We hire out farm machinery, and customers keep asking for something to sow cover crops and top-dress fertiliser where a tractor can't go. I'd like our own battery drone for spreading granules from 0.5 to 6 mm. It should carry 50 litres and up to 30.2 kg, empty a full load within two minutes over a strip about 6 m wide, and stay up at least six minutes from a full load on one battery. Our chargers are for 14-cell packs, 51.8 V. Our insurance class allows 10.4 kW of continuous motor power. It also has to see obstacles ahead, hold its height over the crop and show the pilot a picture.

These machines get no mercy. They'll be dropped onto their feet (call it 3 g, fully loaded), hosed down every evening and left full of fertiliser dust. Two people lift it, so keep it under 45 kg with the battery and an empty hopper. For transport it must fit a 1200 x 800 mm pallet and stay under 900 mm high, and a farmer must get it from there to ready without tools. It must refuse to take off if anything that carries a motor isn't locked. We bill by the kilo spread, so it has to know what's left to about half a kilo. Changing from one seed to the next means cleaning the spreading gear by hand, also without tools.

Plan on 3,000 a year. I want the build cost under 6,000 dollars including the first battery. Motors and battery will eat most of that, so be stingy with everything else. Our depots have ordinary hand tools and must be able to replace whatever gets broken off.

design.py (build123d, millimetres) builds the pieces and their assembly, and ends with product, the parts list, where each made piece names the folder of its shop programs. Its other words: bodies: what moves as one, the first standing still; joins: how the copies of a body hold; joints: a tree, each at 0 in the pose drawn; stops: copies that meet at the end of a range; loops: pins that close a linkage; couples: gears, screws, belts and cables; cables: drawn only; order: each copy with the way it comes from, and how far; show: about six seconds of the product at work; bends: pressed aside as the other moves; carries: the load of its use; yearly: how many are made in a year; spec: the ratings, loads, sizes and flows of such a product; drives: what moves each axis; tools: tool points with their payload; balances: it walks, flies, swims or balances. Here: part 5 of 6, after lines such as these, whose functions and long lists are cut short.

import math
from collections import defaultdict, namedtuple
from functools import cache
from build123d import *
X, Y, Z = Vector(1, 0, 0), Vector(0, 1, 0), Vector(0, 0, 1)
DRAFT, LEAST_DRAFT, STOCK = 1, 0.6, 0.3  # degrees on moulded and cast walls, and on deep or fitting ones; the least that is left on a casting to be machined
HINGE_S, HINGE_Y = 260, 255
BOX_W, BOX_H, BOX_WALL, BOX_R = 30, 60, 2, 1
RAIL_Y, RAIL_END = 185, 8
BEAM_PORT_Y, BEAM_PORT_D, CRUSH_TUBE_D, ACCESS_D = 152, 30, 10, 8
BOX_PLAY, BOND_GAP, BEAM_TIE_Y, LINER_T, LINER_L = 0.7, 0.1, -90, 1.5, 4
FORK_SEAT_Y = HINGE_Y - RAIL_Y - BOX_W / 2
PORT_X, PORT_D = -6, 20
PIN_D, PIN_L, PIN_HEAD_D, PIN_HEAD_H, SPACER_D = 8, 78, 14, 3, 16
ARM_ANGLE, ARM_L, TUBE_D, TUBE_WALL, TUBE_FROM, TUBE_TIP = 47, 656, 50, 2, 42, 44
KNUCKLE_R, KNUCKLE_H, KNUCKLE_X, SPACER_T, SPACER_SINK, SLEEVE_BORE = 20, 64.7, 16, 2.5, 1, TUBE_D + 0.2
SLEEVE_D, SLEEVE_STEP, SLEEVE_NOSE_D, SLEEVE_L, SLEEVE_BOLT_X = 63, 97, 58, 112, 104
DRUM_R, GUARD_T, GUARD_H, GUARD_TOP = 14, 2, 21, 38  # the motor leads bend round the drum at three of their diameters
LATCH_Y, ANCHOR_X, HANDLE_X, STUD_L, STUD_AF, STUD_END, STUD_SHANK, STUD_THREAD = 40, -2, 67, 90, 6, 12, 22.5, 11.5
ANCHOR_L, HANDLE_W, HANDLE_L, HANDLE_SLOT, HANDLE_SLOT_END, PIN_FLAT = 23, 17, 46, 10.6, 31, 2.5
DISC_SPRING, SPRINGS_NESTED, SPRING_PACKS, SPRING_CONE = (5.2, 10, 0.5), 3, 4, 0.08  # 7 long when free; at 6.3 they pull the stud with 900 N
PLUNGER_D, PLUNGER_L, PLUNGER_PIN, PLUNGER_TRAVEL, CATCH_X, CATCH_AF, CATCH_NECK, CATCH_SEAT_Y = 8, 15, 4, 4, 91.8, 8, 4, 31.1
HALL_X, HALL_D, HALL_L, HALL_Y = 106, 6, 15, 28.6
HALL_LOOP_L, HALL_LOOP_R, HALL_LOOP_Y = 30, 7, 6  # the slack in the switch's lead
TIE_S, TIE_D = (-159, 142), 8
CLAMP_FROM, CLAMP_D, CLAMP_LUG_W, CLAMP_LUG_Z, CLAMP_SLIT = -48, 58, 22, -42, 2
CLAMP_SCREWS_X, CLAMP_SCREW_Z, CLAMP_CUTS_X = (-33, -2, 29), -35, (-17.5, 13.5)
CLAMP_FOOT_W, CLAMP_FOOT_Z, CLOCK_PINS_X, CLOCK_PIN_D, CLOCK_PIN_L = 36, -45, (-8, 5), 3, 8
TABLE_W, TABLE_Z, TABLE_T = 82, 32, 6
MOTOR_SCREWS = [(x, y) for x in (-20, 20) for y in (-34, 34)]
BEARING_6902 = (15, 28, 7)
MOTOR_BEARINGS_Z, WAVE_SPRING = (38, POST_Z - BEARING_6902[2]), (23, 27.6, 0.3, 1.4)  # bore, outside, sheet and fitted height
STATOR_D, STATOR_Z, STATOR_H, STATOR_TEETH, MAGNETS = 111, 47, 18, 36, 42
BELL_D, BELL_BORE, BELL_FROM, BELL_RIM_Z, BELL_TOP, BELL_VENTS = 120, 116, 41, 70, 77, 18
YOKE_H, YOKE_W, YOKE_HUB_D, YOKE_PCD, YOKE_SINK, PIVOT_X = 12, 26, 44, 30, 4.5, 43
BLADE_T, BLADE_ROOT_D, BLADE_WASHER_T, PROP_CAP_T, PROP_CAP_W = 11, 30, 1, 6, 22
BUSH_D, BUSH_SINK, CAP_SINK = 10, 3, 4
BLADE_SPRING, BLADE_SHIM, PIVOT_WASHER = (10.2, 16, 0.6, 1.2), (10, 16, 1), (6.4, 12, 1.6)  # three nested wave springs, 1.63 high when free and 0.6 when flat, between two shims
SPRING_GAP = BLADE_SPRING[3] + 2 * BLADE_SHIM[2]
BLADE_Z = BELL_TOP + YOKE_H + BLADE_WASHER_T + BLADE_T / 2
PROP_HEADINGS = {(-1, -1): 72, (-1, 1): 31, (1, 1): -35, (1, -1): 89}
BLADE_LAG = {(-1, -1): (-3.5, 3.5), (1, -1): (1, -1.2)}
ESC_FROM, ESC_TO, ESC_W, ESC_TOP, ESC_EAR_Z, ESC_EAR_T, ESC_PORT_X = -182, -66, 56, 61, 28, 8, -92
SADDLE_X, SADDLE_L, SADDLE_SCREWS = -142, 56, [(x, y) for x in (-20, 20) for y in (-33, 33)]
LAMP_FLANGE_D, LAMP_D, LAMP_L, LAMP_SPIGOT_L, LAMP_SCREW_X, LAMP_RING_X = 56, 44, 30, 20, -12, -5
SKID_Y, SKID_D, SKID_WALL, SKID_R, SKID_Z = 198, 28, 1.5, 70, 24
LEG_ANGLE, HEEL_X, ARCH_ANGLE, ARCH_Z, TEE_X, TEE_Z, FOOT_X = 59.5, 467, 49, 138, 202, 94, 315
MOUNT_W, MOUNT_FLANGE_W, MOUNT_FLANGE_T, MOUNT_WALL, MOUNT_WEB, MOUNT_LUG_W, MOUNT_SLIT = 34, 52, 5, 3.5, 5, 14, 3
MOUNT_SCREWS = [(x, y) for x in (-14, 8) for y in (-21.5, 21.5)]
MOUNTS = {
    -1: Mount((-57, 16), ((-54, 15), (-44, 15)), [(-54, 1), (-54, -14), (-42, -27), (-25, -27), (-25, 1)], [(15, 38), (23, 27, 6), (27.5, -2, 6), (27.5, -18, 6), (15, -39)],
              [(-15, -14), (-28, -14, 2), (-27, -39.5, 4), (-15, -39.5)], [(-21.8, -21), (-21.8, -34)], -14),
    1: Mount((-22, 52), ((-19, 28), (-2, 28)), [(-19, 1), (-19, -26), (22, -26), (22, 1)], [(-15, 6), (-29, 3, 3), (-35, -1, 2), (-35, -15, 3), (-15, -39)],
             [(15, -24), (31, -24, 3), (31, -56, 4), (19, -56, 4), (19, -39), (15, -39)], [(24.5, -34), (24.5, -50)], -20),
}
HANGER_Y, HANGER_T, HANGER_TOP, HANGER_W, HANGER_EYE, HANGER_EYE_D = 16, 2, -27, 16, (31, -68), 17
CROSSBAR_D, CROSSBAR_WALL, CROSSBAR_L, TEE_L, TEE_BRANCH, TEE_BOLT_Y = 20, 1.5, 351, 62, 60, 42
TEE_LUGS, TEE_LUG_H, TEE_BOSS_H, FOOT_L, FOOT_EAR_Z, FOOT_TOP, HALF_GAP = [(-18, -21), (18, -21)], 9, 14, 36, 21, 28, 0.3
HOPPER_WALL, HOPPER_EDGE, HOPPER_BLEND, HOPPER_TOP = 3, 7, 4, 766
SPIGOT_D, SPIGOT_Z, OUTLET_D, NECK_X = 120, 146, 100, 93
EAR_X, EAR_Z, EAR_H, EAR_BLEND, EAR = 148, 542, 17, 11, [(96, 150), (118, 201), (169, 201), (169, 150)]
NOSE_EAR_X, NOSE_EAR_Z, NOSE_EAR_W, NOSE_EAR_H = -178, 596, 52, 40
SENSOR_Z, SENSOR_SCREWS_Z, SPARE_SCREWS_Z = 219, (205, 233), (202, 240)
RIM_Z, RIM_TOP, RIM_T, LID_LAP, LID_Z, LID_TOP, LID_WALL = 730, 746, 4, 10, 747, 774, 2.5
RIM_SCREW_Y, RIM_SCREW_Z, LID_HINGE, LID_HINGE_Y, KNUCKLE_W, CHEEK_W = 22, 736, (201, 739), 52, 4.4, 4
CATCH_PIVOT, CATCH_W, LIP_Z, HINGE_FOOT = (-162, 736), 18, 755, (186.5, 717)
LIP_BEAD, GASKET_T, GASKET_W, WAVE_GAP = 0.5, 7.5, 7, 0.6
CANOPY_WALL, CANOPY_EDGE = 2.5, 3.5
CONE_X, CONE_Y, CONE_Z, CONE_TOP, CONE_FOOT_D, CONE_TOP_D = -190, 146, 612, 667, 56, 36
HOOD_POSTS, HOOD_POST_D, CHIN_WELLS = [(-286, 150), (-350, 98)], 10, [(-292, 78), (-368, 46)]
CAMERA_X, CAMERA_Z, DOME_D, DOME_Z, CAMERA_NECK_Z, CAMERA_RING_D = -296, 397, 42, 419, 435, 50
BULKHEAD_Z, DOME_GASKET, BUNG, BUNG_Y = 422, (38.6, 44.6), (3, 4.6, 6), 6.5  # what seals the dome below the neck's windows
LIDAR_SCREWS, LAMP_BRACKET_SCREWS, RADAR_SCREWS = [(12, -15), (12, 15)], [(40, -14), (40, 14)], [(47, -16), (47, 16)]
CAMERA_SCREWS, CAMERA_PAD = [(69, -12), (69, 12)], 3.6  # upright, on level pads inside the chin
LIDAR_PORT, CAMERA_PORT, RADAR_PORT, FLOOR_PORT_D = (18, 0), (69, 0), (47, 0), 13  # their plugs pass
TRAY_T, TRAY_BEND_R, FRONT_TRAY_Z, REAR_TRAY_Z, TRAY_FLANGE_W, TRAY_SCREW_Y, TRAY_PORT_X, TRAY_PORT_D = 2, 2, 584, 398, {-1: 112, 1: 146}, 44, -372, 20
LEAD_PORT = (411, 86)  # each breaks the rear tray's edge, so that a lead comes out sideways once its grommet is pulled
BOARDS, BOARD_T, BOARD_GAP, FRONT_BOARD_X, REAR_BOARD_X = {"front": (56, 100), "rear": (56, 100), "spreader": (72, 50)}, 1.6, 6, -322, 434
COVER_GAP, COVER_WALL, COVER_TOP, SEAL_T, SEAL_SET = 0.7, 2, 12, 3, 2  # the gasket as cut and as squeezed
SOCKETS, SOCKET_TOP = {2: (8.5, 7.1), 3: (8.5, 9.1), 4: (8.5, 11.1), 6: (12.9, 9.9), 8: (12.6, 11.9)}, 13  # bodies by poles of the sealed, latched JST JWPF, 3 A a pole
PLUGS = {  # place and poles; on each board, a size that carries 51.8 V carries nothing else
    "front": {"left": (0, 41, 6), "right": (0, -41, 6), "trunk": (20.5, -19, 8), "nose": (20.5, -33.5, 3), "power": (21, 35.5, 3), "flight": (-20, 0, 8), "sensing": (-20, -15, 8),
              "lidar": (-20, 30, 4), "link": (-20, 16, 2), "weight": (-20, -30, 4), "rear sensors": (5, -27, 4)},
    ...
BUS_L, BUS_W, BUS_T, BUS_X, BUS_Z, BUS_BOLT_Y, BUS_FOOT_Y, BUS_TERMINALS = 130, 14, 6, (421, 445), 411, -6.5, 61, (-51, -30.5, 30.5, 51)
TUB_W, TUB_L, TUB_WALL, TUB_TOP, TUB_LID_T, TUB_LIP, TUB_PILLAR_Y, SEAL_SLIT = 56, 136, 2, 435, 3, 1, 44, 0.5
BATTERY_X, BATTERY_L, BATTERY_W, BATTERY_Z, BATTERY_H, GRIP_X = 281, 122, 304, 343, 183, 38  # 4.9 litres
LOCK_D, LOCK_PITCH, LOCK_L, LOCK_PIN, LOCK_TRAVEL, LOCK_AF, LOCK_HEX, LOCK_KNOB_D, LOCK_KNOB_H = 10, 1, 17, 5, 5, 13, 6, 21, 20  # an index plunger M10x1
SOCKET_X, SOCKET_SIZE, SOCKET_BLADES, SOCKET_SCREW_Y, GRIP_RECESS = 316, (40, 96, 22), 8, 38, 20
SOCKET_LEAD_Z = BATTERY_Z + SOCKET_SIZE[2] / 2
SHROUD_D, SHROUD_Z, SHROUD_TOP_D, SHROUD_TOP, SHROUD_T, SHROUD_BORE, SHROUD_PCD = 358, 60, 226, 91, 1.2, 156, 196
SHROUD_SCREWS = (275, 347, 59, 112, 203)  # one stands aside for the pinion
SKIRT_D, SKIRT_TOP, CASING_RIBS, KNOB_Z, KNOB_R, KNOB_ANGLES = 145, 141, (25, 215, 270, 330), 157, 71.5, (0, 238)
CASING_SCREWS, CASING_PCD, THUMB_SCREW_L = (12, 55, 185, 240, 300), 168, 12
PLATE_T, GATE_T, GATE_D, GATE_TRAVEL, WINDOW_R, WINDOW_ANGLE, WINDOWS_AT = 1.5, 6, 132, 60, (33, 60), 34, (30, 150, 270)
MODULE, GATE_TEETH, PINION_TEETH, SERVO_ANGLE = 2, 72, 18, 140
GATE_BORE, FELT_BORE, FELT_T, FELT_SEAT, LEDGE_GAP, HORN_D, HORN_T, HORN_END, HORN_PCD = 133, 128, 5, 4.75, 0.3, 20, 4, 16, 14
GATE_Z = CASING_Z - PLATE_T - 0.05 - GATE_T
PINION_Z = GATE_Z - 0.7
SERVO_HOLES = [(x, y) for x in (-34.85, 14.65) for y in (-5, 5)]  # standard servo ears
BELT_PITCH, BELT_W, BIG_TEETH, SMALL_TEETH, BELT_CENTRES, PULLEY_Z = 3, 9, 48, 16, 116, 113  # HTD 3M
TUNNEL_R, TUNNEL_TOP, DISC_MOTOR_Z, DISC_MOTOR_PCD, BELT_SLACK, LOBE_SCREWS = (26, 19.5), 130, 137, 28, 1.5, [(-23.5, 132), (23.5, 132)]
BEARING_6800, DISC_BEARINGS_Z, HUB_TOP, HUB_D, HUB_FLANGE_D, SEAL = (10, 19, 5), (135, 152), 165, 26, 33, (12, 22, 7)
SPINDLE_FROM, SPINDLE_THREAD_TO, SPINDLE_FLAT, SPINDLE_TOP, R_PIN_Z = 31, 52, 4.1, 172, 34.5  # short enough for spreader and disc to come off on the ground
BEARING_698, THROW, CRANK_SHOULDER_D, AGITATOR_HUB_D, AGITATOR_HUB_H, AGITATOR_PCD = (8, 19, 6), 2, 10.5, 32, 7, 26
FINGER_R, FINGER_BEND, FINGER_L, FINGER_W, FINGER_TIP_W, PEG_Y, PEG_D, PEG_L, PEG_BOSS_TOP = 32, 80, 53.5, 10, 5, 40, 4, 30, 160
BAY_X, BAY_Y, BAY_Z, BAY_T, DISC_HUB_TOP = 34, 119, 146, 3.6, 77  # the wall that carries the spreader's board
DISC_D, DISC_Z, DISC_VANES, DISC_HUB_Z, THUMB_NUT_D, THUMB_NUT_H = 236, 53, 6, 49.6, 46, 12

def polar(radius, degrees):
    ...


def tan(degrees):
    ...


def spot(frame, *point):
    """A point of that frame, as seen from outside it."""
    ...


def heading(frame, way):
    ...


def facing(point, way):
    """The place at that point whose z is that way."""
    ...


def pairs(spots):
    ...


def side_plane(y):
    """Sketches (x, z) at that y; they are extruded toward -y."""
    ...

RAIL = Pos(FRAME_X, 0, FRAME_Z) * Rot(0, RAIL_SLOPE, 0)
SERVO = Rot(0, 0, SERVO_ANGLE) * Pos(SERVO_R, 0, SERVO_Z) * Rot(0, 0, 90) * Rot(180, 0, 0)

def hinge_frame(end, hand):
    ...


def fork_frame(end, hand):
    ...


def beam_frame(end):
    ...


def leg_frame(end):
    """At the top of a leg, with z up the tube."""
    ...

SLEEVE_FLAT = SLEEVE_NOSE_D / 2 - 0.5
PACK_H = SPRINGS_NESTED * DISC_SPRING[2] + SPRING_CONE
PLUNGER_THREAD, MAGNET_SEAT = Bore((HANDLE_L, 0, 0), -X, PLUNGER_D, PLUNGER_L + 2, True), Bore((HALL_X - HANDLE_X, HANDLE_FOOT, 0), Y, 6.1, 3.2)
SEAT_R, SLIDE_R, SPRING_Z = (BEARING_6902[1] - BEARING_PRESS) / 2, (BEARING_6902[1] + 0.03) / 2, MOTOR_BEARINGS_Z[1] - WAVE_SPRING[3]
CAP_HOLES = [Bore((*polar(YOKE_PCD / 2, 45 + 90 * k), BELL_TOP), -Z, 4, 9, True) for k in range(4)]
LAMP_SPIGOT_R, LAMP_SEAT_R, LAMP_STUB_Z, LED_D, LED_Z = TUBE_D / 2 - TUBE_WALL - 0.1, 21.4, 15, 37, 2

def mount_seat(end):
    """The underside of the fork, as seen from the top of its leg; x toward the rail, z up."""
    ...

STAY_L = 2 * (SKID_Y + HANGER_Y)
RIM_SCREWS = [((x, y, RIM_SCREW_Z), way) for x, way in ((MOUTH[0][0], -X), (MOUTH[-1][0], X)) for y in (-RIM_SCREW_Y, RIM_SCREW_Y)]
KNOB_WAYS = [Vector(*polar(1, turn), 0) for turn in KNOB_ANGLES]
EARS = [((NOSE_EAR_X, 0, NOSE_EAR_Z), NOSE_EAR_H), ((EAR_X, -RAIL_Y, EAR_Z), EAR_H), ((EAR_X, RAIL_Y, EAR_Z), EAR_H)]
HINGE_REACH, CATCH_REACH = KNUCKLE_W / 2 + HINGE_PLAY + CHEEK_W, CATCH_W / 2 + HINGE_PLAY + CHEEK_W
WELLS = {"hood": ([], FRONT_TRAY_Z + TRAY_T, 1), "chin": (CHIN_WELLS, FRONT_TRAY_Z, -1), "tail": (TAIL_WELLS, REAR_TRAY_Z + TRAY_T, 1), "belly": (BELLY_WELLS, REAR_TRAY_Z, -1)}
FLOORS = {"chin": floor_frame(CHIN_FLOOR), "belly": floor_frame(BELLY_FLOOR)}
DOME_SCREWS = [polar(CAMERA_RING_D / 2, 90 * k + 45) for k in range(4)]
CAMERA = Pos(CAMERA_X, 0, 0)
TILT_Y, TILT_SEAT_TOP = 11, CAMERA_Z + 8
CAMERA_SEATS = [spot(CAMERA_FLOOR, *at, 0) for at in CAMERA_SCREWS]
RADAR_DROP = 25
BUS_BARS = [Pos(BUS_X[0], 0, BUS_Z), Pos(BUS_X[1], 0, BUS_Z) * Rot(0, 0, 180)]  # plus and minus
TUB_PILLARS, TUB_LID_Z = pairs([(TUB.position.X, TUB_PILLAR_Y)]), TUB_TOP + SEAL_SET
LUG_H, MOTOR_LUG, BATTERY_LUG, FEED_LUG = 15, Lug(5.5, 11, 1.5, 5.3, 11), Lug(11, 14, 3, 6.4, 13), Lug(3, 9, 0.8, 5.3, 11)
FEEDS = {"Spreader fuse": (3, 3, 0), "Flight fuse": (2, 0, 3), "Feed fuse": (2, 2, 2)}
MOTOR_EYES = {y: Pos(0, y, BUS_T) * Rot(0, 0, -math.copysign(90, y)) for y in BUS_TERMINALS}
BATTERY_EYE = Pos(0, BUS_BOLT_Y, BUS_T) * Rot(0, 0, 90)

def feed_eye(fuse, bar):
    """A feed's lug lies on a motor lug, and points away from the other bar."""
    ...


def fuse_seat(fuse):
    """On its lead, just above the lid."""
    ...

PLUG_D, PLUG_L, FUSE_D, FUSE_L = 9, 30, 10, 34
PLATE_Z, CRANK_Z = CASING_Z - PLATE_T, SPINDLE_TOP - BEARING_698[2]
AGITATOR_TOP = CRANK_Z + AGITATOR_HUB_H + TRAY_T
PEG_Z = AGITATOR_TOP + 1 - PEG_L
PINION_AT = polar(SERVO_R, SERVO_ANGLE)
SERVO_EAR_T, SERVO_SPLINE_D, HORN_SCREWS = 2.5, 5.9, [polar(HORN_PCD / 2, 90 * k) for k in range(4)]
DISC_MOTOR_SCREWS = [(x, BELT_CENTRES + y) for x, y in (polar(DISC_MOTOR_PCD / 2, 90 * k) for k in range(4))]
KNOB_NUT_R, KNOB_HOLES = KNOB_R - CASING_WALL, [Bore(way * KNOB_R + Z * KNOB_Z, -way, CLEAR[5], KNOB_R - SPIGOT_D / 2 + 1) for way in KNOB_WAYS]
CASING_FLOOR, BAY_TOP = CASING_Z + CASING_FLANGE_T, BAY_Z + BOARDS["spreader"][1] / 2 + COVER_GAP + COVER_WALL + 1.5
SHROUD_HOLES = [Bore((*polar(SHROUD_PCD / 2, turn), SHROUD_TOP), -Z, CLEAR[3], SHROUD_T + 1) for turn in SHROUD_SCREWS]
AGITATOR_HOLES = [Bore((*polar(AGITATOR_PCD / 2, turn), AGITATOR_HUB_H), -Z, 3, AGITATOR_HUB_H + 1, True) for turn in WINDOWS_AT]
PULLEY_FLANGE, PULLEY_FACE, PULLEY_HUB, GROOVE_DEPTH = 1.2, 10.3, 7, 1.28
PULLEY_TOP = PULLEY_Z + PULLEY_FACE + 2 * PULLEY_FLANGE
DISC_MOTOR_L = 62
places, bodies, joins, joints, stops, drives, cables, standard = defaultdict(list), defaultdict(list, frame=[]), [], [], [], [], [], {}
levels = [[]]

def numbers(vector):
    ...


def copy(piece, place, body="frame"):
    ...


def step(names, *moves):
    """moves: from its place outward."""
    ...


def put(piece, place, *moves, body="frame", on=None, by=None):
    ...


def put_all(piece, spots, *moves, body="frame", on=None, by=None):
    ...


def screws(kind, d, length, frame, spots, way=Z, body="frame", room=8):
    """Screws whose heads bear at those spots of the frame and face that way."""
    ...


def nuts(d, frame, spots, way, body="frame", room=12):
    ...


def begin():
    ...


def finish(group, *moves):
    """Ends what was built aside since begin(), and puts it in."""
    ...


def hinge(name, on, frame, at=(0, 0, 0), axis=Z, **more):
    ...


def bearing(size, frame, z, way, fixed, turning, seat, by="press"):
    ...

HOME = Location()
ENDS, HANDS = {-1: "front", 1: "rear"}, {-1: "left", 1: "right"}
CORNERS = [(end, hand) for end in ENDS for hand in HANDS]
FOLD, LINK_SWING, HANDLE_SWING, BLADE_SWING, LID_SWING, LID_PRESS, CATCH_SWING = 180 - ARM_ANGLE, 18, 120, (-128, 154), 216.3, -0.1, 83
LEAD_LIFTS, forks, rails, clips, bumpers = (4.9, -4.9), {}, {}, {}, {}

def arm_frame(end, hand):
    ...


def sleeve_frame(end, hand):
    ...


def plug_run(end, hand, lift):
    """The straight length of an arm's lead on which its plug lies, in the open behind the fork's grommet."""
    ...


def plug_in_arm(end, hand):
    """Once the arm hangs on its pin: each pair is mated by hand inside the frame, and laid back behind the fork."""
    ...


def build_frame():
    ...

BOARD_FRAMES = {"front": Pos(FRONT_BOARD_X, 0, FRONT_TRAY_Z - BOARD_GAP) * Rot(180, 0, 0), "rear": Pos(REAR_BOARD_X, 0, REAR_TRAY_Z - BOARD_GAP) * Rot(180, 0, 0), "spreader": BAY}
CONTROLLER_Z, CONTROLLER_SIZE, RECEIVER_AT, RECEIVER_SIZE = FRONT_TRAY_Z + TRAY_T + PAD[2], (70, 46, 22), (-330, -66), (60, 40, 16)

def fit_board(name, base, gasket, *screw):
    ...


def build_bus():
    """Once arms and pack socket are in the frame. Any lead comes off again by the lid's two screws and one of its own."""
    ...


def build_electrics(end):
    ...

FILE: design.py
def build_landing_gear():
    begin()
    for hand in HANDS:
        side = Pos(0, hand * SKID_Y, 0)
        begin()
        skid = put("Skid", side)
        for end in ENDS:
            foot = side * Pos(end * FOOT_X, 0, SKID_Z)
            put("Foot", foot, on=skid, by="clamp")
            levels[-1][-1]["along"] = skid
            screws("ISO7380", 4, 20, foot, [(0, hand * 7, FOOT_EAR_Z)], hand * Y)
            nuts(4, foot, [(0, -hand * 7, FOOT_EAR_Z)], -hand * Y)
        for end in ENDS:
            leg = side * leg_frame(end)
            put(f"{ENDS[end].title()} leg mount", leg, heading(leg, Z) * 70, on=skid, by="clamp")
            inside, outside, length = (HANGER_Y, HANGER_Y + HANGER_T, 40) if end > 0 else (MOUNT_LUG_W / 2, MOUNT_LUG_W / 2, 20)
            if end > 0:
                put("Stay hanger", leg * side_plane(hand * (HANGER_Y + HANGER_T / 2) + HANGER_T / 2).location, 15 * hand * Y)
            screws("ISO7380", 4, length, leg, [(x, hand * outside, z) for x, z in MOUNTS[end].screws], hand * Y)
            nuts(4, leg, [(x, -hand * inside, z) for x, z in MOUNTS[end].screws], -hand * Y)
        finish(f"{HANDS[hand]} skid", *[20 * Y] * (hand > 0))
    for end in ENDS:
        slope = Pos(end * TEE_X, 0, TEE_Z) * Rot(0, end * ARCH_ANGLE, 0)
        tees = [slope * Pos(0, hand * SKID_Y, 0) * Rot(0, 0, 90 + 90 * hand) for hand in HANDS]
        put_all("Tee half", [tee * Rot(0, 180, 0) for tee in tees], heading(slope, -Z) * 25)
        put("Crossbar", slope * Rot(0, 90, 0) * Rot(90, 0, 0), heading(slope, Z) * 25)
        for tee in tees:
            put("Tee half", tee, heading(tee, Z) * 25)
            for length, spots, seat in ((25, TEE_LUGS, TEE_LUG_H), (35, [(0, TEE_BOLT_Y)], TEE_BOSS_H)):
                screws("ISO4762", 4, length, tee, [(*at, seat) for at in spots], room=15)
                nuts(4, tee, [(*at, -seat) for at in spots], -Z, room=18)
    finish("landing gear", heading(hinge_frame(1, 0), -Z) * 130)
    for end, hand in CORNERS:
        screws("ISO7380", 4, 12, Pos(0, hand * SKID_Y, 0) * leg_frame(end) * mount_seat(end), [(x, y, -MOUNT_FLANGE_T) for x, y in MOUNT_SCREWS], -Z, room=2)
    eye = leg_frame(1) * Pos(HANGER_EYE[0], 0, HANGER_EYE[1])
    put("Leg stay", eye * Rot(90, 0, 0), 60 * X)
    for hand in HANDS:
        put("Stay end", eye * Plane((0, hand * (STAY_L / 2 + HANGER_T), 0), x_dir=Z, z_dir=hand * Y).location, 25 * hand * Y)


def motor_frame(end, hand):
    """The clamp is turned on the tube until the motor leans along the arm only."""
    out = heading(arm_frame(end, hand), X)
    return Plane(spot(arm_frame(end, hand), ARM_L, 0, 0), x_dir=out, z_dir=Z - out * out.Z).location


def build_motor(corner, motor, spin):
    arm, rotor, up = f"{corner} arm", f"{corner} rotor", heading(motor, Z)
    begin()
    base = put("Motor base", motor, body=arm)
    bearing(6902, motor, MOTOR_BEARINGS_Z[0], up * -20, arm, rotor, base)
    put("Motor spacer", spin * Pos(0, 0, MOTOR_BEARINGS_Z[0] + BEARING_6902[2]), up * 30, body=rotor)
    put("Wave spring", motor * Pos(0, 0, SPRING_Z), up * 15, body=arm)
    bearing(6902, motor, MOTOR_BEARINGS_Z[1], up * 20, arm, rotor, base, by=None)
    stator = [copy("Stator", motor, arm), copy("Winding", motor, arm)]
    step(stator, up * 35)
    joins.append([stator[0], base, "glue"])
    begin()
    cap = put("Bell cap", spin, body=rotor)
    ring = put("Magnet ring", spin, up * -15, body=rotor, on=cap, by="glue")
    put("Motor shaft", spin, up * 50, body=rotor, on=cap, by="press")
    finish(f"{corner} bell", up * 45)
    put("Shaft washer", spin * Pos(0, 0, MOTOR_BEARINGS_Z[0] - 1.6), up * -12, body=rotor)
    screws("ISO7380", 6, 12, spin, [(0, 0, MOTOR_BEARINGS_Z[0] - 1.6)], -Z, rotor)
    finish(f"{corner} motor", up * 20)
    screws("ISO4762", 4, 14, motor, [(*at, TABLE_Z - TABLE_T) for at in MOTOR_SCREWS], -Z, arm)
    drives.append({"joint": rotor, "by": [stator[0], ring], "rated": 8.4, "peak": 14, "speed": 4900 * 6})


def build_propeller(end, hand):
    corner, sense, lags = f"{ENDS[end]} {HANDS[hand]}", -end * hand, BLADE_LAG.get((end, hand), (0, 0))  # sense: 1 if it turns anticlockwise, seen from above
    spin = motor_frame(end, hand) * Rot(0, 0, propeller_turn(end, hand))
    rotor, up = f"{corner} rotor", heading(spin, Z) * 15
    put("Propeller yoke", spin * Pos(0, 0, BELL_TOP), up, body=rotor)
    screws("ISO4762", 4, 14, spin, [(*hole.at[:2], BELL_TOP + YOKE_H - YOKE_SINK) for hole in CAP_HOLES], body=rotor)
    pivots = [spin * Rot(0, 0, turn) * Pos(PIVOT_X, 0, BLADE_Z) * Rot(0, 0, lag) for turn, lag in zip((0, 180), lags)]
    put_all("Blade bush", [spin * Pos(x, 0, BELL_TOP + YOKE_H - BUSH_SINK) for x in (-PIVOT_X, PIVOT_X)], up, body=rotor)
    put_all("Blade washer", [pivot * Pos(0, 0, -BLADE_T / 2 - BLADE_WASHER_T) for pivot in pivots], up * 2, body=rotor)
    blades = [put("Blade CCW" if sense > 0 else "Blade CW", pivot, up * 2, body=f"{corner} blade {k}") for k, pivot in zip("ab", pivots)]
    washers, seat = put_all("Blade washer", [pivot * Pos(0, 0, BLADE_T / 2) for pivot in pivots], up, body=rotor), BLADE_T / 2 + BLADE_WASHER_T
    for piece, z in (("Blade shim", 0), ("Wave washer M10", BLADE_SHIM[2]), ("Blade shim", SPRING_GAP - BLADE_SHIM[2])):
        put_all(piece, [pivot * Pos(0, 0, seat + z) for pivot in pivots], up, body=rotor)
    cap = spin * Pos(0, 0, BLADE_Z + seat + SPRING_GAP)
    put("Propeller cap", cap, up, body=rotor)
    put_all("Washer M6", [cap * Pos(x, 0, PROP_CAP_T) for x in (-PIVOT_X, PIVOT_X)], up, body=rotor)
    screws("ISO7380", 6, 35, cap, [(x, 0, PROP_CAP_T + PIVOT_WASHER[2]) for x in (-PIVOT_X, PIVOT_X)], body=rotor)
    for k, pivot, blade, washer, lag in zip("ab", pivots, blades, washers, lags):
        hinge(f"{corner} blade {k}", rotor, pivot, axis=sense * Z, range=[limit - sense * lag for limit in BLADE_SWING], holds_by=[washer, blade])  # friction at rest; in flight its own pull keeps it out


def propeller_turn(end, hand):
    out = heading(motor_frame(end, hand), X)
    return PROP_HEADINGS[end, hand] - math.degrees(math.atan2(out.Y, out.X))


def stowed(end, hand):
    """The latch is thrown off and the blades are laid back along the arm before it folds."""
    corner, sense = f"{ENDS[end]} {HANDS[hand]}", -end * hand
    turn = (270 + end * hand * BLADE_SPLAY[end] - propeller_turn(end, hand)) * sense
    blades = {f"{corner} blade {k}": (swing - lag) * sense for k, swing, lag in zip("ab", (-90, 90), BLADE_LAG.get((end, hand), (0, 0)))}
    return {f"{corner} catch": PLUNGER_TRAVEL, f"{corner} latch": HANDLE_SWING, f"{corner} link": LINK_SWING, f"{corner} rotor": round(turn % 360, 1), **blades}


def build_arm(end, hand):
    corner, sense = f"{ENDS[end]} {HANDS[hand]}", -end * hand
    arm, rotor, link, latch, catch = (f"{corner} {part}" for part in ("arm", "rotor", "link", "latch", "catch"))
    frame, root, motor = arm_frame(end, hand), sleeve_frame(end, hand), motor_frame(end, hand)
    out, up, spin = heading(frame, X), heading(frame, Z), motor * Rot(0, 0, propeller_turn(end, hand))
    begin()
    sleeve = put("Arm sleeve", root, body=arm)
    for way in (-1, 1):
        put("Hinge spacer", frame * facing((0, 0, way * (KNUCKLE_H / 2 - SPACER_SINK)), way * Z), up * 8 * way, body=arm, on=sleeve, by="press")
    put("Lead guide", root, heading(root, Y) * 65, body=arm, on=sleeve, by="glue")
    tube = put("Arm tube", frame, out * 85, body=arm, on=sleeve, by="glue")
    screws("ISO4762", 4, 65, frame, [(SLEEVE_BOLT_X, 0, SLEEVE_FLAT)], body=arm)
    nuts(4, frame, [(SLEEVE_BOLT_X, 0, -SLEEVE_FLAT)], -Z, arm)
    put("Arm switch", root * facing((HALL_X, HALL_Y, 0), -Y), heading(root, Y) * 20, body=arm, on=sleeve, by="glue")
    put("Port liner", frame * Pos(ARM_L + ESC_PORT_X, 0, 0), up * 15, body=arm, on=tube, by="glue")
    clamp = put("Motor clamp", motor, out * 105, body=arm, on=tube, by="clamp")
    pin_x = CLOCK_PINS_X[heading(frame.inverse() * motor, Y).Z > 0]
    put("Clock pin", motor * facing((pin_x, -CLAMP_D / 2 + 1, 0), Y), heading(motor, -Y) * 12, body=arm, on=clamp, by="press")
    screws("ISO4762", 4, 25, motor, [(x, -CLAMP_LUG_W / 2, CLAMP_SCREW_Z) for x in CLAMP_SCREWS_X], -Y, arm)
    put("Speed controller", motor, heading(motor, Z) * 15, body=arm)
    put("Controller saddle", motor * Pos(SADDLE_X, 0, 0), heading(motor, Z) * -60, body=arm, on=tube, by="clamp")
    screws("TAPPING", 3.5, 19, motor, [(SADDLE_X + x, y, ESC_EAR_Z + ESC_EAR_T) for x, y in SADDLE_SCREWS], body=arm, room=12)
    lamp_frame = motor * Plane((TUBE_TIP, 0, 0), x_dir=Y, z_dir=X).location
    begin()
    lamp = put("Tip lamp", lamp_frame, body=arm)
    put("LED module", lamp_frame, out * -45, body=arm, on=lamp, by="glue")
    put("O-ring", lamp_frame * Pos(0, 0, LAMP_RING_X), out * -22, body=arm, on=lamp, by="press")  # stretched onto its seat
    finish(f"{corner} lamp", out * 30)
    for way in (-1, 1):
        screws("ISO7380", 3, 10, motor, [(TUBE_TIP + LAMP_SCREW_X, way * CLAMP_D / 2, 0)], way * Y, arm)
    build_motor(corner, motor, spin)
    finish(arm, out * 90)
    put("Hinge pin", frame * Pos(0, 0, PIN_L / 2), up * 95)
    put("Washer M5", frame * Pos(0, 0, -PIN_L / 2 - 1), up * -8)
    screws("ISO7380", 5, 10, frame, [(0, 0, -PIN_L / 2 - 1)], -Z, room=6)
    plug_in_arm(end, hand)
    eye, aside = root * Pos(HANDLE_X, LATCH_Y, 0), heading(root, Y) * 30
    begin()
    handle = put("Latch handle", eye, body=latch)
    put("Magnet", eye * facing(Vector(MAGNET_SEAT.at) + 0.2 * Y, Y), -aside, body=latch, on=handle, by="glue")
    put("Handle pin", eye, up * 25, body=link)
    finish(latch, out * 24, aside)
    put("Disc springs", eye * facing((PIN_FLAT, 0, 0), X), out * 16, aside, body=link)
    put("Lock nut M5", eye * facing((PIN_FLAT + SPRING_PACKS * PACK_H, 0, 0), X), out * 10, aside, body=link)
    post = put("Catch post", root * facing((CATCH_X, CATCH_SEAT_Y, 0), Y), aside, body=arm)
    tail = eye * facing((HANDLE_L, 0, 0), X)
    plunger = [copy("Plunger body", tail, latch), copy("Plunger", tail, catch)]
    step(plunger, out * 25)
    hinge(arm, "frame", root, axis=-Z, range=[0, FOLD], after=stowed(end, hand), holds_by=[handle, sleeve])  # the latch holds it open, the clip folded
    hinge(link, "frame", root, (ANCHOR_X, LATCH_Y, 0), range=[0, LINK_SWING], after={catch: PLUNGER_TRAVEL, latch: HANDLE_SWING}, holds_by="hand")
    hinge(latch, link, eye, range=[0, HANDLE_SWING], after={catch: PLUNGER_TRAVEL}, holds_by=[plunger[1], post])
    hinge(catch, latch, tail, type="slide", range=[0, PLUNGER_TRAVEL], holds_by=plunger)
    hinge(rotor, arm, motor, axis=sense * Z)
    stops.extend([{"joint": arm, "at": 0, "between": [sleeve, forks[end, hand]]}, {"joint": arm, "at": FOLD, "between": [tube, clips[end, hand]]}])
    bends.extend([bumper, tube] for bumper in bumpers[end, hand])


def build_hopper():
    begin()
    hopper = put("Hopper", HOME)
    for at, height in EARS:
        put("Ear cup" if height == EAR_H else "Nose cup", Pos(at), (height + 5) * Z, on=hopper, by="press")
    put("Level sensor", Pos(NECK_X, 0, SENSOR_Z), 15 * X)
    put("Lid rim", HOME, 70 * Z)
    bolted = [*[((NECK_X, 0, z), X, 6) for z in SENSOR_SCREWS_Z], *[((-NECK_X, 0, z), -X, 0) for z in SPARE_SCREWS_Z], *[(at, way, RIM_T) for at, way in RIM_SCREWS]]
    for at, way, flange in bolted:
        screws("ISO7380" if flange else "ISO4762", 4, 16 if flange else 10, HOME, [Vector(at) + way * flange], way)
        for piece, depth in (("Washer M4", HOPPER_WALL), ("Lock nut M4", HOPPER_WALL + 0.8)):
            put(piece, facing(Vector(at) - way * depth, -way), -60 * way, (LID_TOP + 20 - at[2]) * Z)
    begin()
    lid = put("Lid", HOME, body="lid")
    put("Lid gasket", Pos(0, 0, LID_TOP - LID_WALL - GASKET_T), -35 * Z, body="lid", on=lid, by="glue")
    finish("lid", 45 * Z)
    seats = [(x, HINGE_REACH + (z + 2 - LID_HINGE[1]) * tan(LEAST_DRAFT), z) for x, z in (LID_HINGE, HINGE_FOOT)]
    for hand in HANDS:
        screws("ISO7380", 4, 20, HOME, [(x, hand * (LID_HINGE_Y + reach), z) for x, reach, z in seats], hand * Y)
        nuts(4, HOME, [(x, hand * (LID_HINGE_Y - reach), z) for x, reach, z in seats], -hand * Y)
    finish("hopper", 560 * Z)
    put_all("Shoulder screw", [Pos(at) for at, _ in EARS], 55 * Z)


def fit_lid_catch():
    pivot = Pos(CATCH_PIVOT[0], 0, CATCH_PIVOT[1])
    catch = put("Lid catch", pivot * Pos(0, -WAVE_GAP / 2, 0), -6 * X + 1.6 * Z, -25 * X, body="lid catch")
    put("Wave washer M3", pivot * facing((0, (CATCH_W - WAVE_GAP) / 2, 0), Y), -15 * X)
    screws("ISO7380", 3, 35, pivot, [(0, -CATCH_REACH, 0)], -Y)
    nuts(3, pivot, [(0, CATCH_REACH, 0)], Y)
    hinge("lid catch", "frame", pivot, axis=-Y, range=[0, CATCH_SWING], after={"lid": LID_PRESS}, holds_by=["Wave washer M3-1", catch])
    hinge("lid", "frame", Pos(LID_HINGE[0], 0, LID_HINGE[1]), axis=Y, range=[LID_PRESS, LID_SWING], after={"lid catch": CATCH_SWING / 2}, holds_by=[catch, "Lid-1"])
    stops.append({"joint": "lid", "at": LID_SWING, "between": ["Lid-1", "Rear hood-1"]})

def build_spreader():
    begin()
    casing = put("Spreader casing", HOME)
    begin()
    hub = put("Bearing housing", HOME)
    bearing(6800, HOME, DISC_BEARINGS_Z[0], -15 * Z, "frame", "disc", hub)
    put("Bearing spacer", Pos(0, 0, DISC_BEARINGS_Z[0] + BEARING_6800[2]), 35 * Z, body="disc")
    bearing(6800, HOME, DISC_BEARINGS_Z[1], 20 * Z, "frame", "disc", hub)
    put("Shaft seal", Pos(0, 0, HUB_TOP - SEAL[2]), 15 * Z, on=hub, by="press")
    finish("hub", 45 * Z)
    joins.append([hub, casing, "glue"])
    spindle = put("Spindle", HOME, 140 * Z, body="disc")
    joins.extend([spindle, f"Bearing 6800 inner-{k}", "press"] for k in (1, 2))
    put("Agitator pin", Pos(0, PEG_Y, PEG_Z), 30 * Z, on=casing, by="glue")
    crank = Pos(0, THROW, CRANK_Z)
    begin()
    inner = bearing(698, crank, 0, -12 * Z, "agitator", "disc", put("Agitator hub", crank, body="agitator"))
    put("Agitator", Pos(0, THROW, AGITATOR_TOP) * Rot(180, 0, 0), 65 * Z, body="agitator")
    screws("ISO7380", 3, 8, crank, [Vector(hole.at) + TRAY_T * Z for hole in AGITATOR_HOLES], body="agitator")
    finish("agitator", 70 * Z)
    joins.append([inner, spindle, "glue"])
    begin()
    pivot = Pos(0, BELT_CENTRES, 0)
    motor = [copy("Disc motor", pivot * Pos(0, 0, DISC_MOTOR_Z)), copy("Disc motor shaft", pivot, "disc motor")]
    step(motor)
    wheel = pivot * Pos(0, 0, PULLEY_TOP + PULLEY_HUB) * Rot(180, 0, 0)
    small = put("Small pulley", wheel, -25 * Z, body="disc motor")
    for way, tip in ((X, 2), (Y, 2.5)):
        put("Set screw", wheel * facing(way * (tip + 3) + Z * PULLEY_HUB / 2, way), heading(wheel, way) * 8, body="disc motor")
    finish("disc drive", 30 * Z)
    screws("ISO7380", 3, 8, HOME, [(*at, DISC_MOTOR_Z - 3) for at in DISC_MOTOR_SCREWS], -Z, room=24)
    big = put("Big pulley", HOME, -110 * Z, body="disc")
    belt = copy("Belt", HOME)
    levels[-1].append({"put": [belt], "in_place": "wound"})  # an endless belt, hooked over the small pulley and slid onto the plain big one with the motor slid in
    put("Disc spacer", Pos(0, 0, DISC_HUB_TOP), -85 * Z, body="disc", on=spindle, by="glue")
    servo = [copy("Gate servo", SERVO), copy("Gate servo output", SERVO, "gate pinion")]
    step(servo, 25 * Z)
    screws("TAPPING", 3.5, 9.5, SERVO, [(*at, 0) for at in SERVO_HOLES], -Z, room=30)
    put("Fixed plate", Pos(0, 0, PLATE_Z), -85 * Z)
    screws("TAPPING", 3.5, 9.5, HOME, [(*at, PLATE_Z) for at in LOBE_SCREWS], -Z)
    pinion = put("Gate pinion", Pos(*PINION_AT, PINION_Z), -12 * Z, body="gate pinion")
    screws("ISO7380", 3, 10, SERVO, [(*at, HORN_END + GATE_T) for at in HORN_SCREWS], body="gate pinion")
    begin()
    housing = put("Gate housing", HOME)
    put_all("Insert M4", [Pos(*polar(CASING_PCD / 2, turn), PLATE_Z) for turn in CASING_SCREWS], 12 * Z, on=housing, by="press")
    put("Shroud", HOME, -20 * Z)
    for turn in SHROUD_SCREWS:
        put("Lock nut M3", Rot(0, 0, turn) * Pos(SHROUD_PCD / 2, 0, SHROUD_TOP + 2.5) * Rot(0, 0, 30), Vector(*polar(40, turn), 0))
    screws("ISO7380", 3, 8, HOME, [(*hole.at[:2], SHROUD_TOP - SHROUD_T) for hole in SHROUD_HOLES], -Z)
    put("Gate felt", Pos(0, 0, GATE_Z - FELT_SEAT), 15 * Z, on=housing, by="glue")
    gate = put("Gate", Pos(0, 0, GATE_Z), 15 * Z, body="gate")
    finish("gate", -85 * Z)
    put_all("Thumb screw", [Pos(*polar(CASING_PCD / 2, turn), CASING_FLOOR) for turn in CASING_SCREWS], (THUMB_SCREW_L + 80) * Z)
    put("Disc", HOME, -85 * Z, body="disc")
    put("Disc washer", Pos(0, 0, DISC_HUB_Z - 1.6), -25 * Z, body="disc")
    put("Thumb nut", Pos(0, 0, DISC_HUB_Z - 1.6 - THUMB_NUT_H), -25 * Z, body="disc")
    put("R-pin", Pos(0, 0, R_PIN_Z), -30 * Y, body="disc", on=spindle, by="snap")
    knobs = [facing(way * KNOB_R + Z * KNOB_Z, way) for way in KNOB_WAYS]
    put_all("Nut M5", [Plane(way * KNOB_NUT_R + Z * KNOB_Z, x_dir=Z, z_dir=-way).location for way in KNOB_WAYS], 18 * Z)
    fit_board("spreader", casing, "Spreader gasket", "TAPPING", 2.9, 19)
    finish("spreader", -200 * Z)
    for seat in knobs:  # their studs pass the wall of the hopper's spigot
        put("Star knob", seat, heading(seat, Z) * 25)
    hinge("disc", "frame", Pos(0, 0, DISC_Z), axis=-Z)
    hinge("agitator", "disc", crank)
    loops.append({"between": ["agitator", "frame"], "type": "slot", "at": [0, PEG_Y, AGITATOR_TOP - TRAY_T / 2], "axis": numbers(Z), "along": numbers(Y)})
    hinge("disc motor", "frame", Pos(0, BELT_CENTRES, DISC_MOTOR_Z), axis=-Z)
    hinge("gate", "frame", Pos(0, 0, GATE_Z), range=[0, GATE_TRAVEL])
    hinge("gate pinion", "frame", Pos(*PINION_AT, PINION_Z))
    couples.extend([{"follows": "disc motor", "drive": "disc", "between": [small, big], "belt": belt},
                    {"follows": "gate pinion", "drive": "gate", "ratio": -GATE_TEETH / PINION_TEETH, "between": [pinion, gate]}])
    drives.extend([{"joint": "disc", "by": motor, "rated": 1.0, "peak": 2.5, "speed": 1100 * 6}, {"joint": "gate", "by": servo, "rated": 3.8, "peak": 11, "speed": 60}])


def screw_canopy(name):
    spots, seat, way = WELLS[name]
    screws("ISO7380", 4, 8, HOME, [(*at, seat + way * CANOPY_WALL) for at in pairs(spots)], way * Z, room=125)


def build_canopies():
    begin()
    hood = put("Front hood", HOME)
    put_all("Insert M4", [facing((*at, FRONT_TRAY_Z + TRAY_T), -Z) for at in pairs(HOOD_POSTS)], -12 * Z, on=hood, by="press")  # knurled, and melted into their holes
    finish("front hood", 115 * Z, -300 * X)
    screws("ISO7380", 4, 8, HOME, [(*at, FRONT_TRAY_Z) for at in pairs(HOOD_POSTS)], -Z)
    floor, down = FLOORS["chin"], heading(FLOORS["chin"], -Z) * 12
    begin()
    put("Front chin", HOME)
    put("Lidar", floor, down)
    screws("ISO7380", 3, 8, floor, [(*at, CANOPY_WALL) for at in LIDAR_SCREWS])
    put("Lamp bracket", floor, down)
    screws("TAPPING", 2.9, 9.5, floor, [(*at, CANOPY_WALL) for at in LAMP_BRACKET_SCREWS])
    begin()
    plate = put("Camera plate", CAMERA)
    put("Lead bung", CAMERA * Pos(0, BUNG_Y, BULKHEAD_Z), 15 * Z, on=plate, by="press")
    put("Dome gasket", CAMERA * Pos(0, 0, DOME_Z + SEAL_SET - SEAL_T), -35 * Z, on=plate, by="glue")
    gimbal = [copy("Tilt motor", CAMERA * Pos(0, 0, CAMERA_Z)), copy("Camera", CAMERA * Pos(0, 0, CAMERA_Z), "camera tilt")]
    step(gimbal, -45 * Y)
    screws("ISO4762", 2, 6, CAMERA, [(x, TILT_Y + 3, CAMERA_Z) for x in (-3.5, 3.5)], Y)
    put("Camera dome", CAMERA, -50 * Z)
    put("Camera bracket", CAMERA, 15 * Z)
    screws("TAPPING", 2.2, 16, CAMERA, [(*at, DOME_Z - 2) for at in DOME_SCREWS], -Z, room=45)
    finish("camera", down)
    screws("TAPPING", 2.9, 9.5, CAMERA, [at + CAMERA_PAD * Z for at in CAMERA_SEATS])
    finish("chin", -135 * Z, -300 * X)
    screw_canopy("chin")
    hinge("camera tilt", "frame", CAMERA * Pos(0, 0, CAMERA_Z), axis=Y, range=[-90, 90])
    drives.append({"joint": "camera tilt", "by": gimbal, "rated": 0.01, "peak": 0.025, "speed": 300})
    floor, down = FLOORS["belly"], heading(FLOORS["belly"], -Z) * 12
    begin()
    put("Rear belly", HOME)
    put("Radar bracket", floor, down)
    put("Height sensor", floor, down)
    screws("ISO7380", 3, 35, floor, [(*at, CANOPY_WALL) for at in RADAR_SCREWS])
    finish("belly", -45 * Z, 200 * X)
    screw_canopy("belly")
    put("Rear hood", HOME, 160 * Z)
    screw_canopy("tail")


def fit_battery():
    """Both locks are drawn back while it is lowered."""
    step([copy("Battery", Pos(BATTERY_X, 0, BATTERY_Z)), copy("Battery handle", Pos(BATTERY_X + GRIP_X, 0, BATTERY_Z + BATTERY_H))], 240 * Z)
    levels[-1][-1]["aside"] = {bodies[f"{side} pack lock"][0]: numbers(hand * LOCK_TRAVEL * Y) for hand, side in HANDS.items()}


BLADE_SPLAY, couples, loops, bends = {-1: 14, 1: 35}, [], [], []
build_frame()
for end in ENDS:
    build_electrics(end)
for end, hand in CORNERS:
    build_arm(end, hand)
build_bus()
build_landing_gear()
build_canopies()
build_hopper()
build_spreader()
fit_lid_catch()
for end, hand in CORNERS:
    build_propeller(end, hand)
fit_battery()


# ---- Wiring
# Rails: 51.8 V from the pack's socket (300 A steady, 600 A for 10 s) by 35 mm2 leads, through grommets in the rear tray, to two bus bars under a sealed lid: 192 A in loaded
#   hover, 560 A for seconds. From them 10 AWG pairs, each lead with its plug behind the arm's fork, run to the speed controllers (50 A steady, 140 A for seconds), and three
#   phase leads on to each winding. The front pairs lie in the side rails, with a loop at the plug.
# Three feeds leave the bars, each through its own fuse, so that no fault and no plug takes down another. Every plug on a board is sealed and latched; those with power have minus on their first poles.
#   8 A: to the plug on the neck and on to the spreader's board, for the disc motor's driver (2.4 A, 5.9 A peak) and two converters, 24 V for the gate servo (1 A stalled) and 12 V for the rest;
#   1 A: through the left rail to the front board's 5 V converter, which feeds only the flight controller and its antennas (0.9 A); a diode lets it draw on the nose's branch too;
#   3 A: to the rear board, which fuses 1 A for its 12 V converter (tip lamps, arm switches, load cells and height lidar, 0.6 A), and 1.5 A for the nose. That goes beside the trunk,
#     in the right rail, to the front board's two 12 V converters, one for tip lamps, arm switches, load cell and lidar (0.7 A), one for radio link and camera (0.7 A).
# Throttles: the flight controller's first CAN port serves the four speed controllers and nothing else. Each also has a PWM line of its own, which it follows if the bus falls silent.
# Other signals: the second CAN port serves lidars, load cells, pack and the spreader's board, which gives servo and disc motor their pulses. Each arm switch has a line to the flight
#   controller, which does not arm until all four handles are shut. The rear signals go by the trunk, whose second CAN pair has a plug of its own at the front board.
#   The radio link has a serial lead to the flight controller, and gives the camera its Ethernet pairs and 12 V.
# Stopping: the remote disarms the controllers through the radio link, and lifting out the pack isolates the aircraft. No brakes.

def cable(d, finish, *runs):
    """runs: (body, frame, points), one after the other. A run of two points is held straight."""
    points = [(body, spot(frame, *p), spot(frame, *spots[1]) - spot(frame, *spots[0]) if len(spots) == 2 else None) for body, frame, spots in runs for p in spots]
    through = []
    for k, (body, p, straight) in enumerate(points):
        before, after = points[max(k - 1, 0)][1], points[min(k + 1, len(points) - 1)][1]
        through.append([body, numbers(p), numbers((straight or after - before).normalized())])
    cables.append({"d": d, "finish": finish, "through": through})


def down_the_arm(end, hand, lift):
    """From the speed controller through tube and sleeve, round the guide's drum and through the fork's grommet. The wave in the tube pays out 60; a fold takes 32."""
    arm, side, flip = f"{ENDS[end]} {HANDS[hand]} arm", -end * hand, -end
    return [(arm, motor_frame(end, hand), [(ESC_PORT_X + 2, lift, 25), (ESC_PORT_X - 6, lift, 10), (ESC_PORT_X - 30, lift, 0)]),
            (arm, arm_frame(end, hand), [(x, side * y, lift) for x, y in (*[(490 - 50 * k, 14 * (-1) ** k) for k in range(8)], (SLEEVE_BOLT_X, -9), (66, 3), (36, 8), (16, 13), (0, DRUM_R + 3.2))]),
            ("frame", fork_frame(end, hand), [(x, -hand * y, flip * lift) for x, y in ((-8, 26), (PORT_X, 40), (PORT_X, FORK_SEAT_Y))])]


def from_arm_switch(end, hand):
    """A loop in the tube, beside the motor leads, pays out the lead as the arm folds."""
    arm, frame, r = f"{ENDS[end]} {HANDS[hand]} arm", sleeve_frame(end, hand), HALL_LOOP_R
    loop = [[(HALL_X, HALL_Y - HALL_L, 0)], [(HALL_X + x, HALL_LOOP_Y, 0) for x in (r, HALL_LOOP_L)], [(HALL_X + HALL_LOOP_L + r, HALL_LOOP_Y, r)], [(HALL_X + x, HALL_LOOP_Y, 2 * r) for x in (HALL_LOOP_L, -r)]]
    return [(arm, frame, spots) for spots in (*loop, [(80, 13, r), (60, 12, 0), (36, 11.5, 0), (16, 17, 0)])]


def through_beam(end, hand, y, z):
    return "frame", beam_frame(end), [(end * x, hand * (BEAM_PORT_Y + y), z) for x in (-BOX_W / 2 - 1, BOX_W / 2 + 1)]


def along_rail(hand, t, out=0):
    return "frame", RAIL, [(end * (HINGE_S - RAIL_END + LINER_T), hand * (RAIL_Y - 7 + out), t) for end in ENDS]


def into_lug(bar, lug, eye):
    """Down through the tub's lid."""
    return "frame", BUS_BARS[bar] * eye, [(lug.reach, 0, z) for z in (TUB_LID_Z + TUB_LID_T + 2 - BUS_Z - eye.position.Z, LUG_H)]


def to_bar(bar, end, hand):
    """Rear arms take the outer lugs, front arms the inner ones."""
    run = into_lug(bar, MOTOR_LUG, MOTOR_EYES[hand * (1 - 2 * bar) * BUS_TERMINALS[-1 if end > 0 else -2]])
    x, y, _ = spot(run[1], *run[2][0])
    rise = 6 * (end < 0)
    return *free((414 + 3 * end, hand * (137 + 3 * end), 444 + rise - 13 * bar), (423 + 2 * bar, hand * 102, 457 + rise - 13 * bar), (x + 6 - 10 * bar, y + hand * 26, 463 + rise)), run


def from_feed(fuse, bar):
    """Up through the lid and, from the plus bar, through the fuse."""
    body, frame, (top, lug) = into_lug(bar, FEED_LUG, feed_eye(fuse, bar))
    return [(body, frame, [lug, top]), *[("frame", fuse_seat(fuse), [(0, 0, 0), (0, 0, FUSE_L)])] * (bar == 0)]


def through_port(hand, x, y=0):
    """Up through a grommet of the rear tray."""
    return "frame", Pos(LEAD_PORT[0], hand * LEAD_PORT[1], REAR_TRAY_Z), [(x, hand * y, z) for z in (-3, TRAY_T + 3)]


def to_plug(board, name, aside=0):
    x, y, _ = PLUGS[board][name]
    return "frame", BOARD_FRAMES[board], [(x + aside, y, SOCKET_TOP + 8), (x + aside, y, SOCKET_TOP)]


def through_tray(x, y):
    return "frame", Pos(TRAY_PORT_X, 0, FRONT_TRAY_Z), [(x, y, TRAY_T + 2), (x, y, -2)]


def back(run):
    return run[0], run[1], run[2][::-1]


def free(*points):
    return [("frame", HOME, [p]) for p in points]


for end, hand in CORNERS:
    fork, motor, arm = fork_frame(end, hand), motor_frame(end, hand), f"{ENDS[end]} {HANDS[hand]} arm"
    to_beam = lambda lift: ("frame", fork, [(-14, -hand * 76, lift), (-30, -hand * 96, lift)])
    for bar, (colour, lift) in enumerate(zip(("red silicone", "black silicone"), LEAD_LIFTS)):
        if end < 0:
            loop = [("frame", fork, [(x, -hand * y, 1.5 * lift - drop)]) for x, y, drop in ((-36, 114, 0), (-21, 133, 0), (-5, 118, 1), (-7, 92, 2))]
            way = [plug_run(end, hand, lift), *loop, along_rail(hand, lift), *free((328, hand * 172, 431 + lift), (343, hand * 156, 431 + lift)), through_beam(1, hand, -4, lift)]
        else:
            way = [plug_run(end, hand, lift), through_beam(1, hand, 4, lift)]
        cable(MOTOR_LUG.wire, colour, *down_the_arm(end, hand, lift), *way, *to_bar(bar, end, hand))
    inside = free((-284, hand * 126, 532), (-314, hand * 94, 534), (-321, hand * 58, 539)) if end < 0 else free((416, hand * 147, 415), (431, hand * 130, 385), (433, hand * 100, 368), (430, hand * 72, 358), (432, hand * 52, 356))
    cable(4, "black rubber", *down_the_arm(end, hand, 0), to_beam(0), through_beam(end, hand, 0, 0), *inside, to_plug(ENDS[end], HANDS[hand], -1.5))
    cable(2, "black rubber", *from_arm_switch(end, hand),
          ("frame", fork, [(x, -hand * y, 0) for x, y in ((-14, 21), (PORT_X - 5, 38), (PORT_X - 5, FORK_SEAT_Y + 2), (-20, 73), (-33, 91))]),
          through_beam(end, hand, 0, end * 9), *inside, to_plug(ENDS[end], HANDS[hand], 2))
    for y in (-5, 0, 5):
        cable(4.5, "black silicone", (arm, motor, [(ESC_TO, y, 30), (-58, y, 31), (-51.5, y, 35.5), (-50, y, STATOR_Z - 3.5)]))
    cable(2, "black rubber", (arm, motor, [(ESC_PORT_X + 5, 0, 25), (ESC_PORT_X + 12, 0, 10), (ESC_PORT_X + 40, 0, 0), (TUBE_TIP + LED_Z - 3, 0, 0)]))
for bar, (hand, colour) in enumerate(((1, "red silicone"), (-1, "black silicone"))):
    x, side = BUS_X[bar], 1 - 2 * bar
    cable(BATTERY_LUG.wire, colour, ("frame", HOME, [(SOCKET_X + SOCKET_SIZE[0] / 2 + k, hand * 26, SOCKET_LEAD_Z) for k in (0, 4)]), *free((372, hand * 45, SOCKET_LEAD_Z), (400, hand * 77, 366)),
          through_port(hand, -1.5), *free((410, hand * 86, 442), (417, hand * 76, 473), (426 + 6 * bar, hand * 46, 486), (x, hand * 15, 470)), into_lug(bar, BATTERY_LUG, BATTERY_EYE))
    over = free((409, 46, 494), (408, 76, 494), (416, 96, 470)) if bar == 0 else free((456, -40, 458), (450, -70, 458), (426, -86, 440))
    cable(FEEDS["Feed fuse"][0], colour, *from_feed("Feed fuse", bar), *over, back(through_port(hand, 5.8)), *free((419, hand * 78, 370), (415, hand * 30, 352)), to_plug("rear", "power", side * 1.1))
    over = lambda hand: free((405, hand * 62, 488), (401, hand * 100, 470), (404, hand * 138, 450)) if bar == 0 else free((454, hand * 62, 454), (436, hand * 88, 432), (418, hand * 128, 424))
    cable(FEEDS["Flight fuse"][0], colour, *from_feed("Flight fuse", bar), *over(-1), back(through_beam(1, -1, 9.5, side * 1.1)), *free((342, -162 + side, 419), (328, -174 + side, 419)),
          back(along_rail(-1, side * 1.1 - 11.5)), ("frame", fork_frame(-1, -1), [(-6, 82, side - 17), (-26, 98, side - 16)]), through_beam(-1, -1, side * 1.1, -8),
          *free((-286, -122, 524 + side), (-306, -88, 526 + side), (-302, -50, 536 + side)), to_plug("front", "power", side * 1.1))
    cable(FEEDS["Spreader fuse"][0], "black rubber", *from_feed("Spreader fuse", bar), *over(1), back(through_beam(1, 1, 9.5, side * 1.6)),
          *free(*[(x + side * 1.6 * (z < 430), y, z + side * 1.6 * (z > 430)) for x, y, z in ((346, 157, 433), (322, 160, 438), (270, 160, 441), (226, 161, 436), (211, 152, 400), (206, 141, 342), (178, 68, 278), (156, 4, 250), (126, -6, 229))]))
cable(3, "black rubber", *free((SOCKET_X + SOCKET_SIZE[0] / 2, 0, SOCKET_LEAD_Z), (366, -5, 353), (392, -11, 352), (409, -14, 358)), to_plug("rear", "battery"))
for name, d, out, front, rear in (("trunk", 5, 0, (-306, 38, 536), (448, 36, 354)), ("nose", 3, 4.2, (-301, 46, 536), (447, 30, 348))):  # side by side through the right rail
    cable(d, "black rubber", back(to_plug("front", name)), *free(front, (-314, 80, 526 - out), (-288, 120, 526 - out)), back(through_beam(-1, 1, -2 - out, -8)),
          ("frame", fork_frame(-1, 1), [(-26, -98 - out, -16 - out), (-6, -82 + out, -17 - out)]), along_rail(1, -11.5, out), *free((329, 172 + out, 419), (343 + out, 158 + out, 420)), through_beam(1, 1, out, -8),
          *free((414, 146 + out, 409), (430, 126, 380 - out), (434, 98, 361 - out), (430, 70, 351 - out), rear), to_plug("rear", name))
cable(2, "black rubber", back(to_plug("front", "trunk", -3.5)), *free((-311, 23, 550)), to_plug("front", "rear sensors"))  # the trunk's second CAN pair
# the spreader's signal lead loops under the left rail and crosses behind the hopper; its power lead joins it there, and both end in the plug on the neck
cable(5, "black rubber", *free((FRONT_BOARD_X - 35, -8, CONTROLLER_Z + 14)), through_tray(-3.3, -3.3), *free((-368, -8, 540), (-335, -28, 514), (-294, -48, 499), (-274, -76, 493)),
      ("frame", beam_frame(-1), [(x, BEAM_TIE_Y, -BOX_H / 2 - 9.5) for x in (-8, 8)]), *free((-208, -108, 492), (-188, -150, 485), (-150, -176, 485)),
      ("frame", RAIL, [(TIE_S[0] - 8, -RAIL_Y, -BOX_H / 2 - 9), (TIE_S[0] + 8, -RAIL_Y, -BOX_H / 2 - 9.5)]),
      *free((-5, -184, 441), (96, -176, 427), (128, -165, 440), (176, -164, 452), (208, -128, 456), (214, -70, 456), (214, 70, 452), (207, 130, 420), (202, 138, 345), (172, 70, 284), (150, 10, 254), (126, 0, 229)))
cable(5, "black rubber", *free((126, 6, 229), (146, 22, 238), (138, 70, 214), (92, 116, 172)), to_plug("spreader", "power"))
cable(4, "black rubber", *free((100, 12, 200), (100, 56, 182), (84, 100, 166)), to_plug("spreader", "neck"))
cable(4, "black rubber", back(to_plug("spreader", "motor")), *free((72, 136, 184), (54, 128, 212), (18, BELT_CENTRES + 4, 216), (8, BELT_CENTRES + 3, DISC_MOTOR_Z + DISC_MOTOR_L)))
cable(2.5, "black rubber", back(to_plug("spreader", "throttle")), *free((70, 148, 178), (52, 134, 214), (12, BELT_CENTRES + 10, 216), (2, BELT_CENTRES + 8, DISC_MOTOR_Z + DISC_MOTOR_L)))
cable(3, "black rubber", back(to_plug("spreader", "servo")), *free((68, 78, 156), (52, 69, 160), (24, 73, 160), (0, 82, 160), (-45, 84, 162), (-92, 62, 160), (-94, 36, 150)), ("frame", SERVO, [(10.1, 0, -22)]))
for hand in HANDS:
    cable(3, "black rubber", *free((EAR_X + 5, hand * (RAIL_Y - 5), EAR_Z - 8), (172, hand * 174, 532), (188, hand * 163, 505), (204, hand * 162, 466), (250, hand * 157, 448), (326, hand * 156, 442), (346, hand * 148, 439)),
          through_beam(1, hand, -9.5, 0), *free((413, hand * 140, 418), (429, hand * 132, 392), (432, hand * 100, 374), (423, hand * 62, 360)), to_plug("rear", f"{HANDS[hand]} weight"))
cable(3, "black rubber", *free((NOSE_EAR_X - 5, 5, NOSE_EAR_Z - 8), (-212, 44, 578), (-250, 92, 573), (-288, 102, 560), (-318, 84, 545), (-336, 52, 541)), to_plug("front", "weight"))
cable(3, "black rubber", ("frame", FLOORS["chin"], [(*LIDAR_PORT, 0), (*LIDAR_PORT, 14)]), to_plug("front", "lidar"))
cable(3, "black rubber", ("frame", CAMERA, [(0, TILT_Y - 2, CAMERA_Z + 7.5)]), ("frame", CAMERA, [(0, BUNG_Y, z) for z in (BULKHEAD_Z - 1, CAMERA_NECK_Z + 2)]), ("frame", FLOORS["chin"], [(*CAMERA_PORT, 0), (*CAMERA_PORT, 14)]),
      *free((-330, 8, 516), (-368, 8, 545)), back(through_tray(-4.8, 2)), *free((-380, -10, 602), (-376, -40, 599), (RECEIVER_AT[0] - 30, -56, FRONT_TRAY_Z + 11)))
cable(3, "black rubber", *free((RECEIVER_AT[0] - 30, -50, FRONT_TRAY_Z + 11), (-369, -36, 597), (-368, -14, 598)), through_tray(2.5, -5), *free((-366, -8, 554), (-354, -14, 543)), to_plug("front", "link"))
cable(3, "black rubber", ("frame", FLOORS["belly"], [(*RADAR_PORT, -RADAR_DROP), (*RADAR_PORT, 12)]), to_plug("rear", "height"))
cable(5, "grey rubber", *free((FRONT_BOARD_X - 35, 6, CONTROLLER_Z + 14)), through_tray(4, 1), *free((-369, 3, 554), (-356, 1, 540)), to_plug("front", "flight"))
cable(3, "grey rubber", *free((FRONT_BOARD_X - 35, 13, CONTROLLER_Z + 14)), through_tray(0, 5.6), *free((-370, 12, 554), (-356, 15, 542)), to_plug("front", "sensing"))
cable(2.5, "black rubber", *free((RECEIVER_AT[0], RECEIVER_AT[1] + 20, FRONT_TRAY_Z + 10), (RECEIVER_AT[0], -35, FRONT_TRAY_Z + 11), (RECEIVER_AT[0], -23, CONTROLLER_Z + 8)))
for hand in HANDS:
    cable(2.5, "black rubber", *free((CONE_X - 14, hand * CONE_Y, 594), (-232, hand * 116, 592), (-262, hand * 60, 594), (FRONT_BOARD_X + 35, hand * 14, CONTROLLER_Z + 8)))

BLACK, ANODISED, WHITE, STEEL = "black plastic", "#1c1c1e anodised aluminium", "#f1eeee plastic", "stainless steel"
ALLOY, STAINLESS, HARDENED, SHEET = "aluminium 6061-T6", "stainless steel 303", "stainless steel 420", "aluminium 5052-H32"

MADE = {
    (ALLOY, ANODISED): ["Side rail", "Cross beam", "Front post", "Rear post", "Latch handle", "Motor clamp", "Bell cap", "Propeller yoke", "Propeller cap", "Skid",
                        "Leg stay", "Stay end", "Crossbar", "Bearing housing", "Gate pinion", "Beam plug", "Tray brace", "Ear cup", "Nose cup", "Lock block", "Agitator hub"],
    ("aluminium A380", "#1c1c1e paint"): ["Fork left", "Fork right", "Arm sleeve", "Front leg mount", "Rear leg mount", "Motor base"],
    (SHEET, ANODISED): ["Front tray", "Rear tray", "Battery cradle", "Shroud", "Stay hanger"],
    (STAINLESS, STEEL): ["Motor shaft", "Spindle", "Catch post"],
    (HARDENED, STEEL): ["Hinge pin", "Anchor pin", "Handle pin", "Latch stud", "Blade bush"],
    ("stainless steel 304", STEEL): ["Fixed plate", "Agitator"],
    ("copper", "tin"): ["Bus bar"],
    ("acetal (POM)", BLACK): ["Hinge spacer", "Gate"],
    ("PA6", BLACK): ["Cable clip", "Rail liner", "Port liner", "Lead guide", "Lead guard"],
    ("PA6-GF30", BLACK): ["Controller saddle", "Tee half", "Arm clip left", "Arm clip right", "Lid catch", "Battery guide", "Wing rest", "Spreader casing", "Gate housing", "Disc"],
    ("PA6-GF30 V0", BLACK): ["Bus carrier", "Bus lid"],
    ("ASA", BLACK): ["Lid", "Lid rim", "Lamp bracket", "Camera bracket", "Camera plate", "Radar bracket"],
    ("PC-ABS V0", BLACK): ["Front cover", "Rear cover", "Spreader cover"],
    ("rubber EPDM", "black rubber"): ["Foot"],
    ("PC", "clear"): ["Tip lamp", "Camera dome"],
    ("HDPE", WHITE): ["Hopper"],
    ("PC-ABS", WHITE): ["Front hood", "Front chin", "Rear hood", "Rear belly"],
    ("foam", "black foam"): ["Lid gasket", "Damping pad", "Cover gasket", "Spreader gasket", "Dome gasket", "Bus seal"],
    ("felt", "grey felt"): ["Gate felt"],
    ("FR4", "green"): ["Front board", "Rear board", "Spreader board"],
}
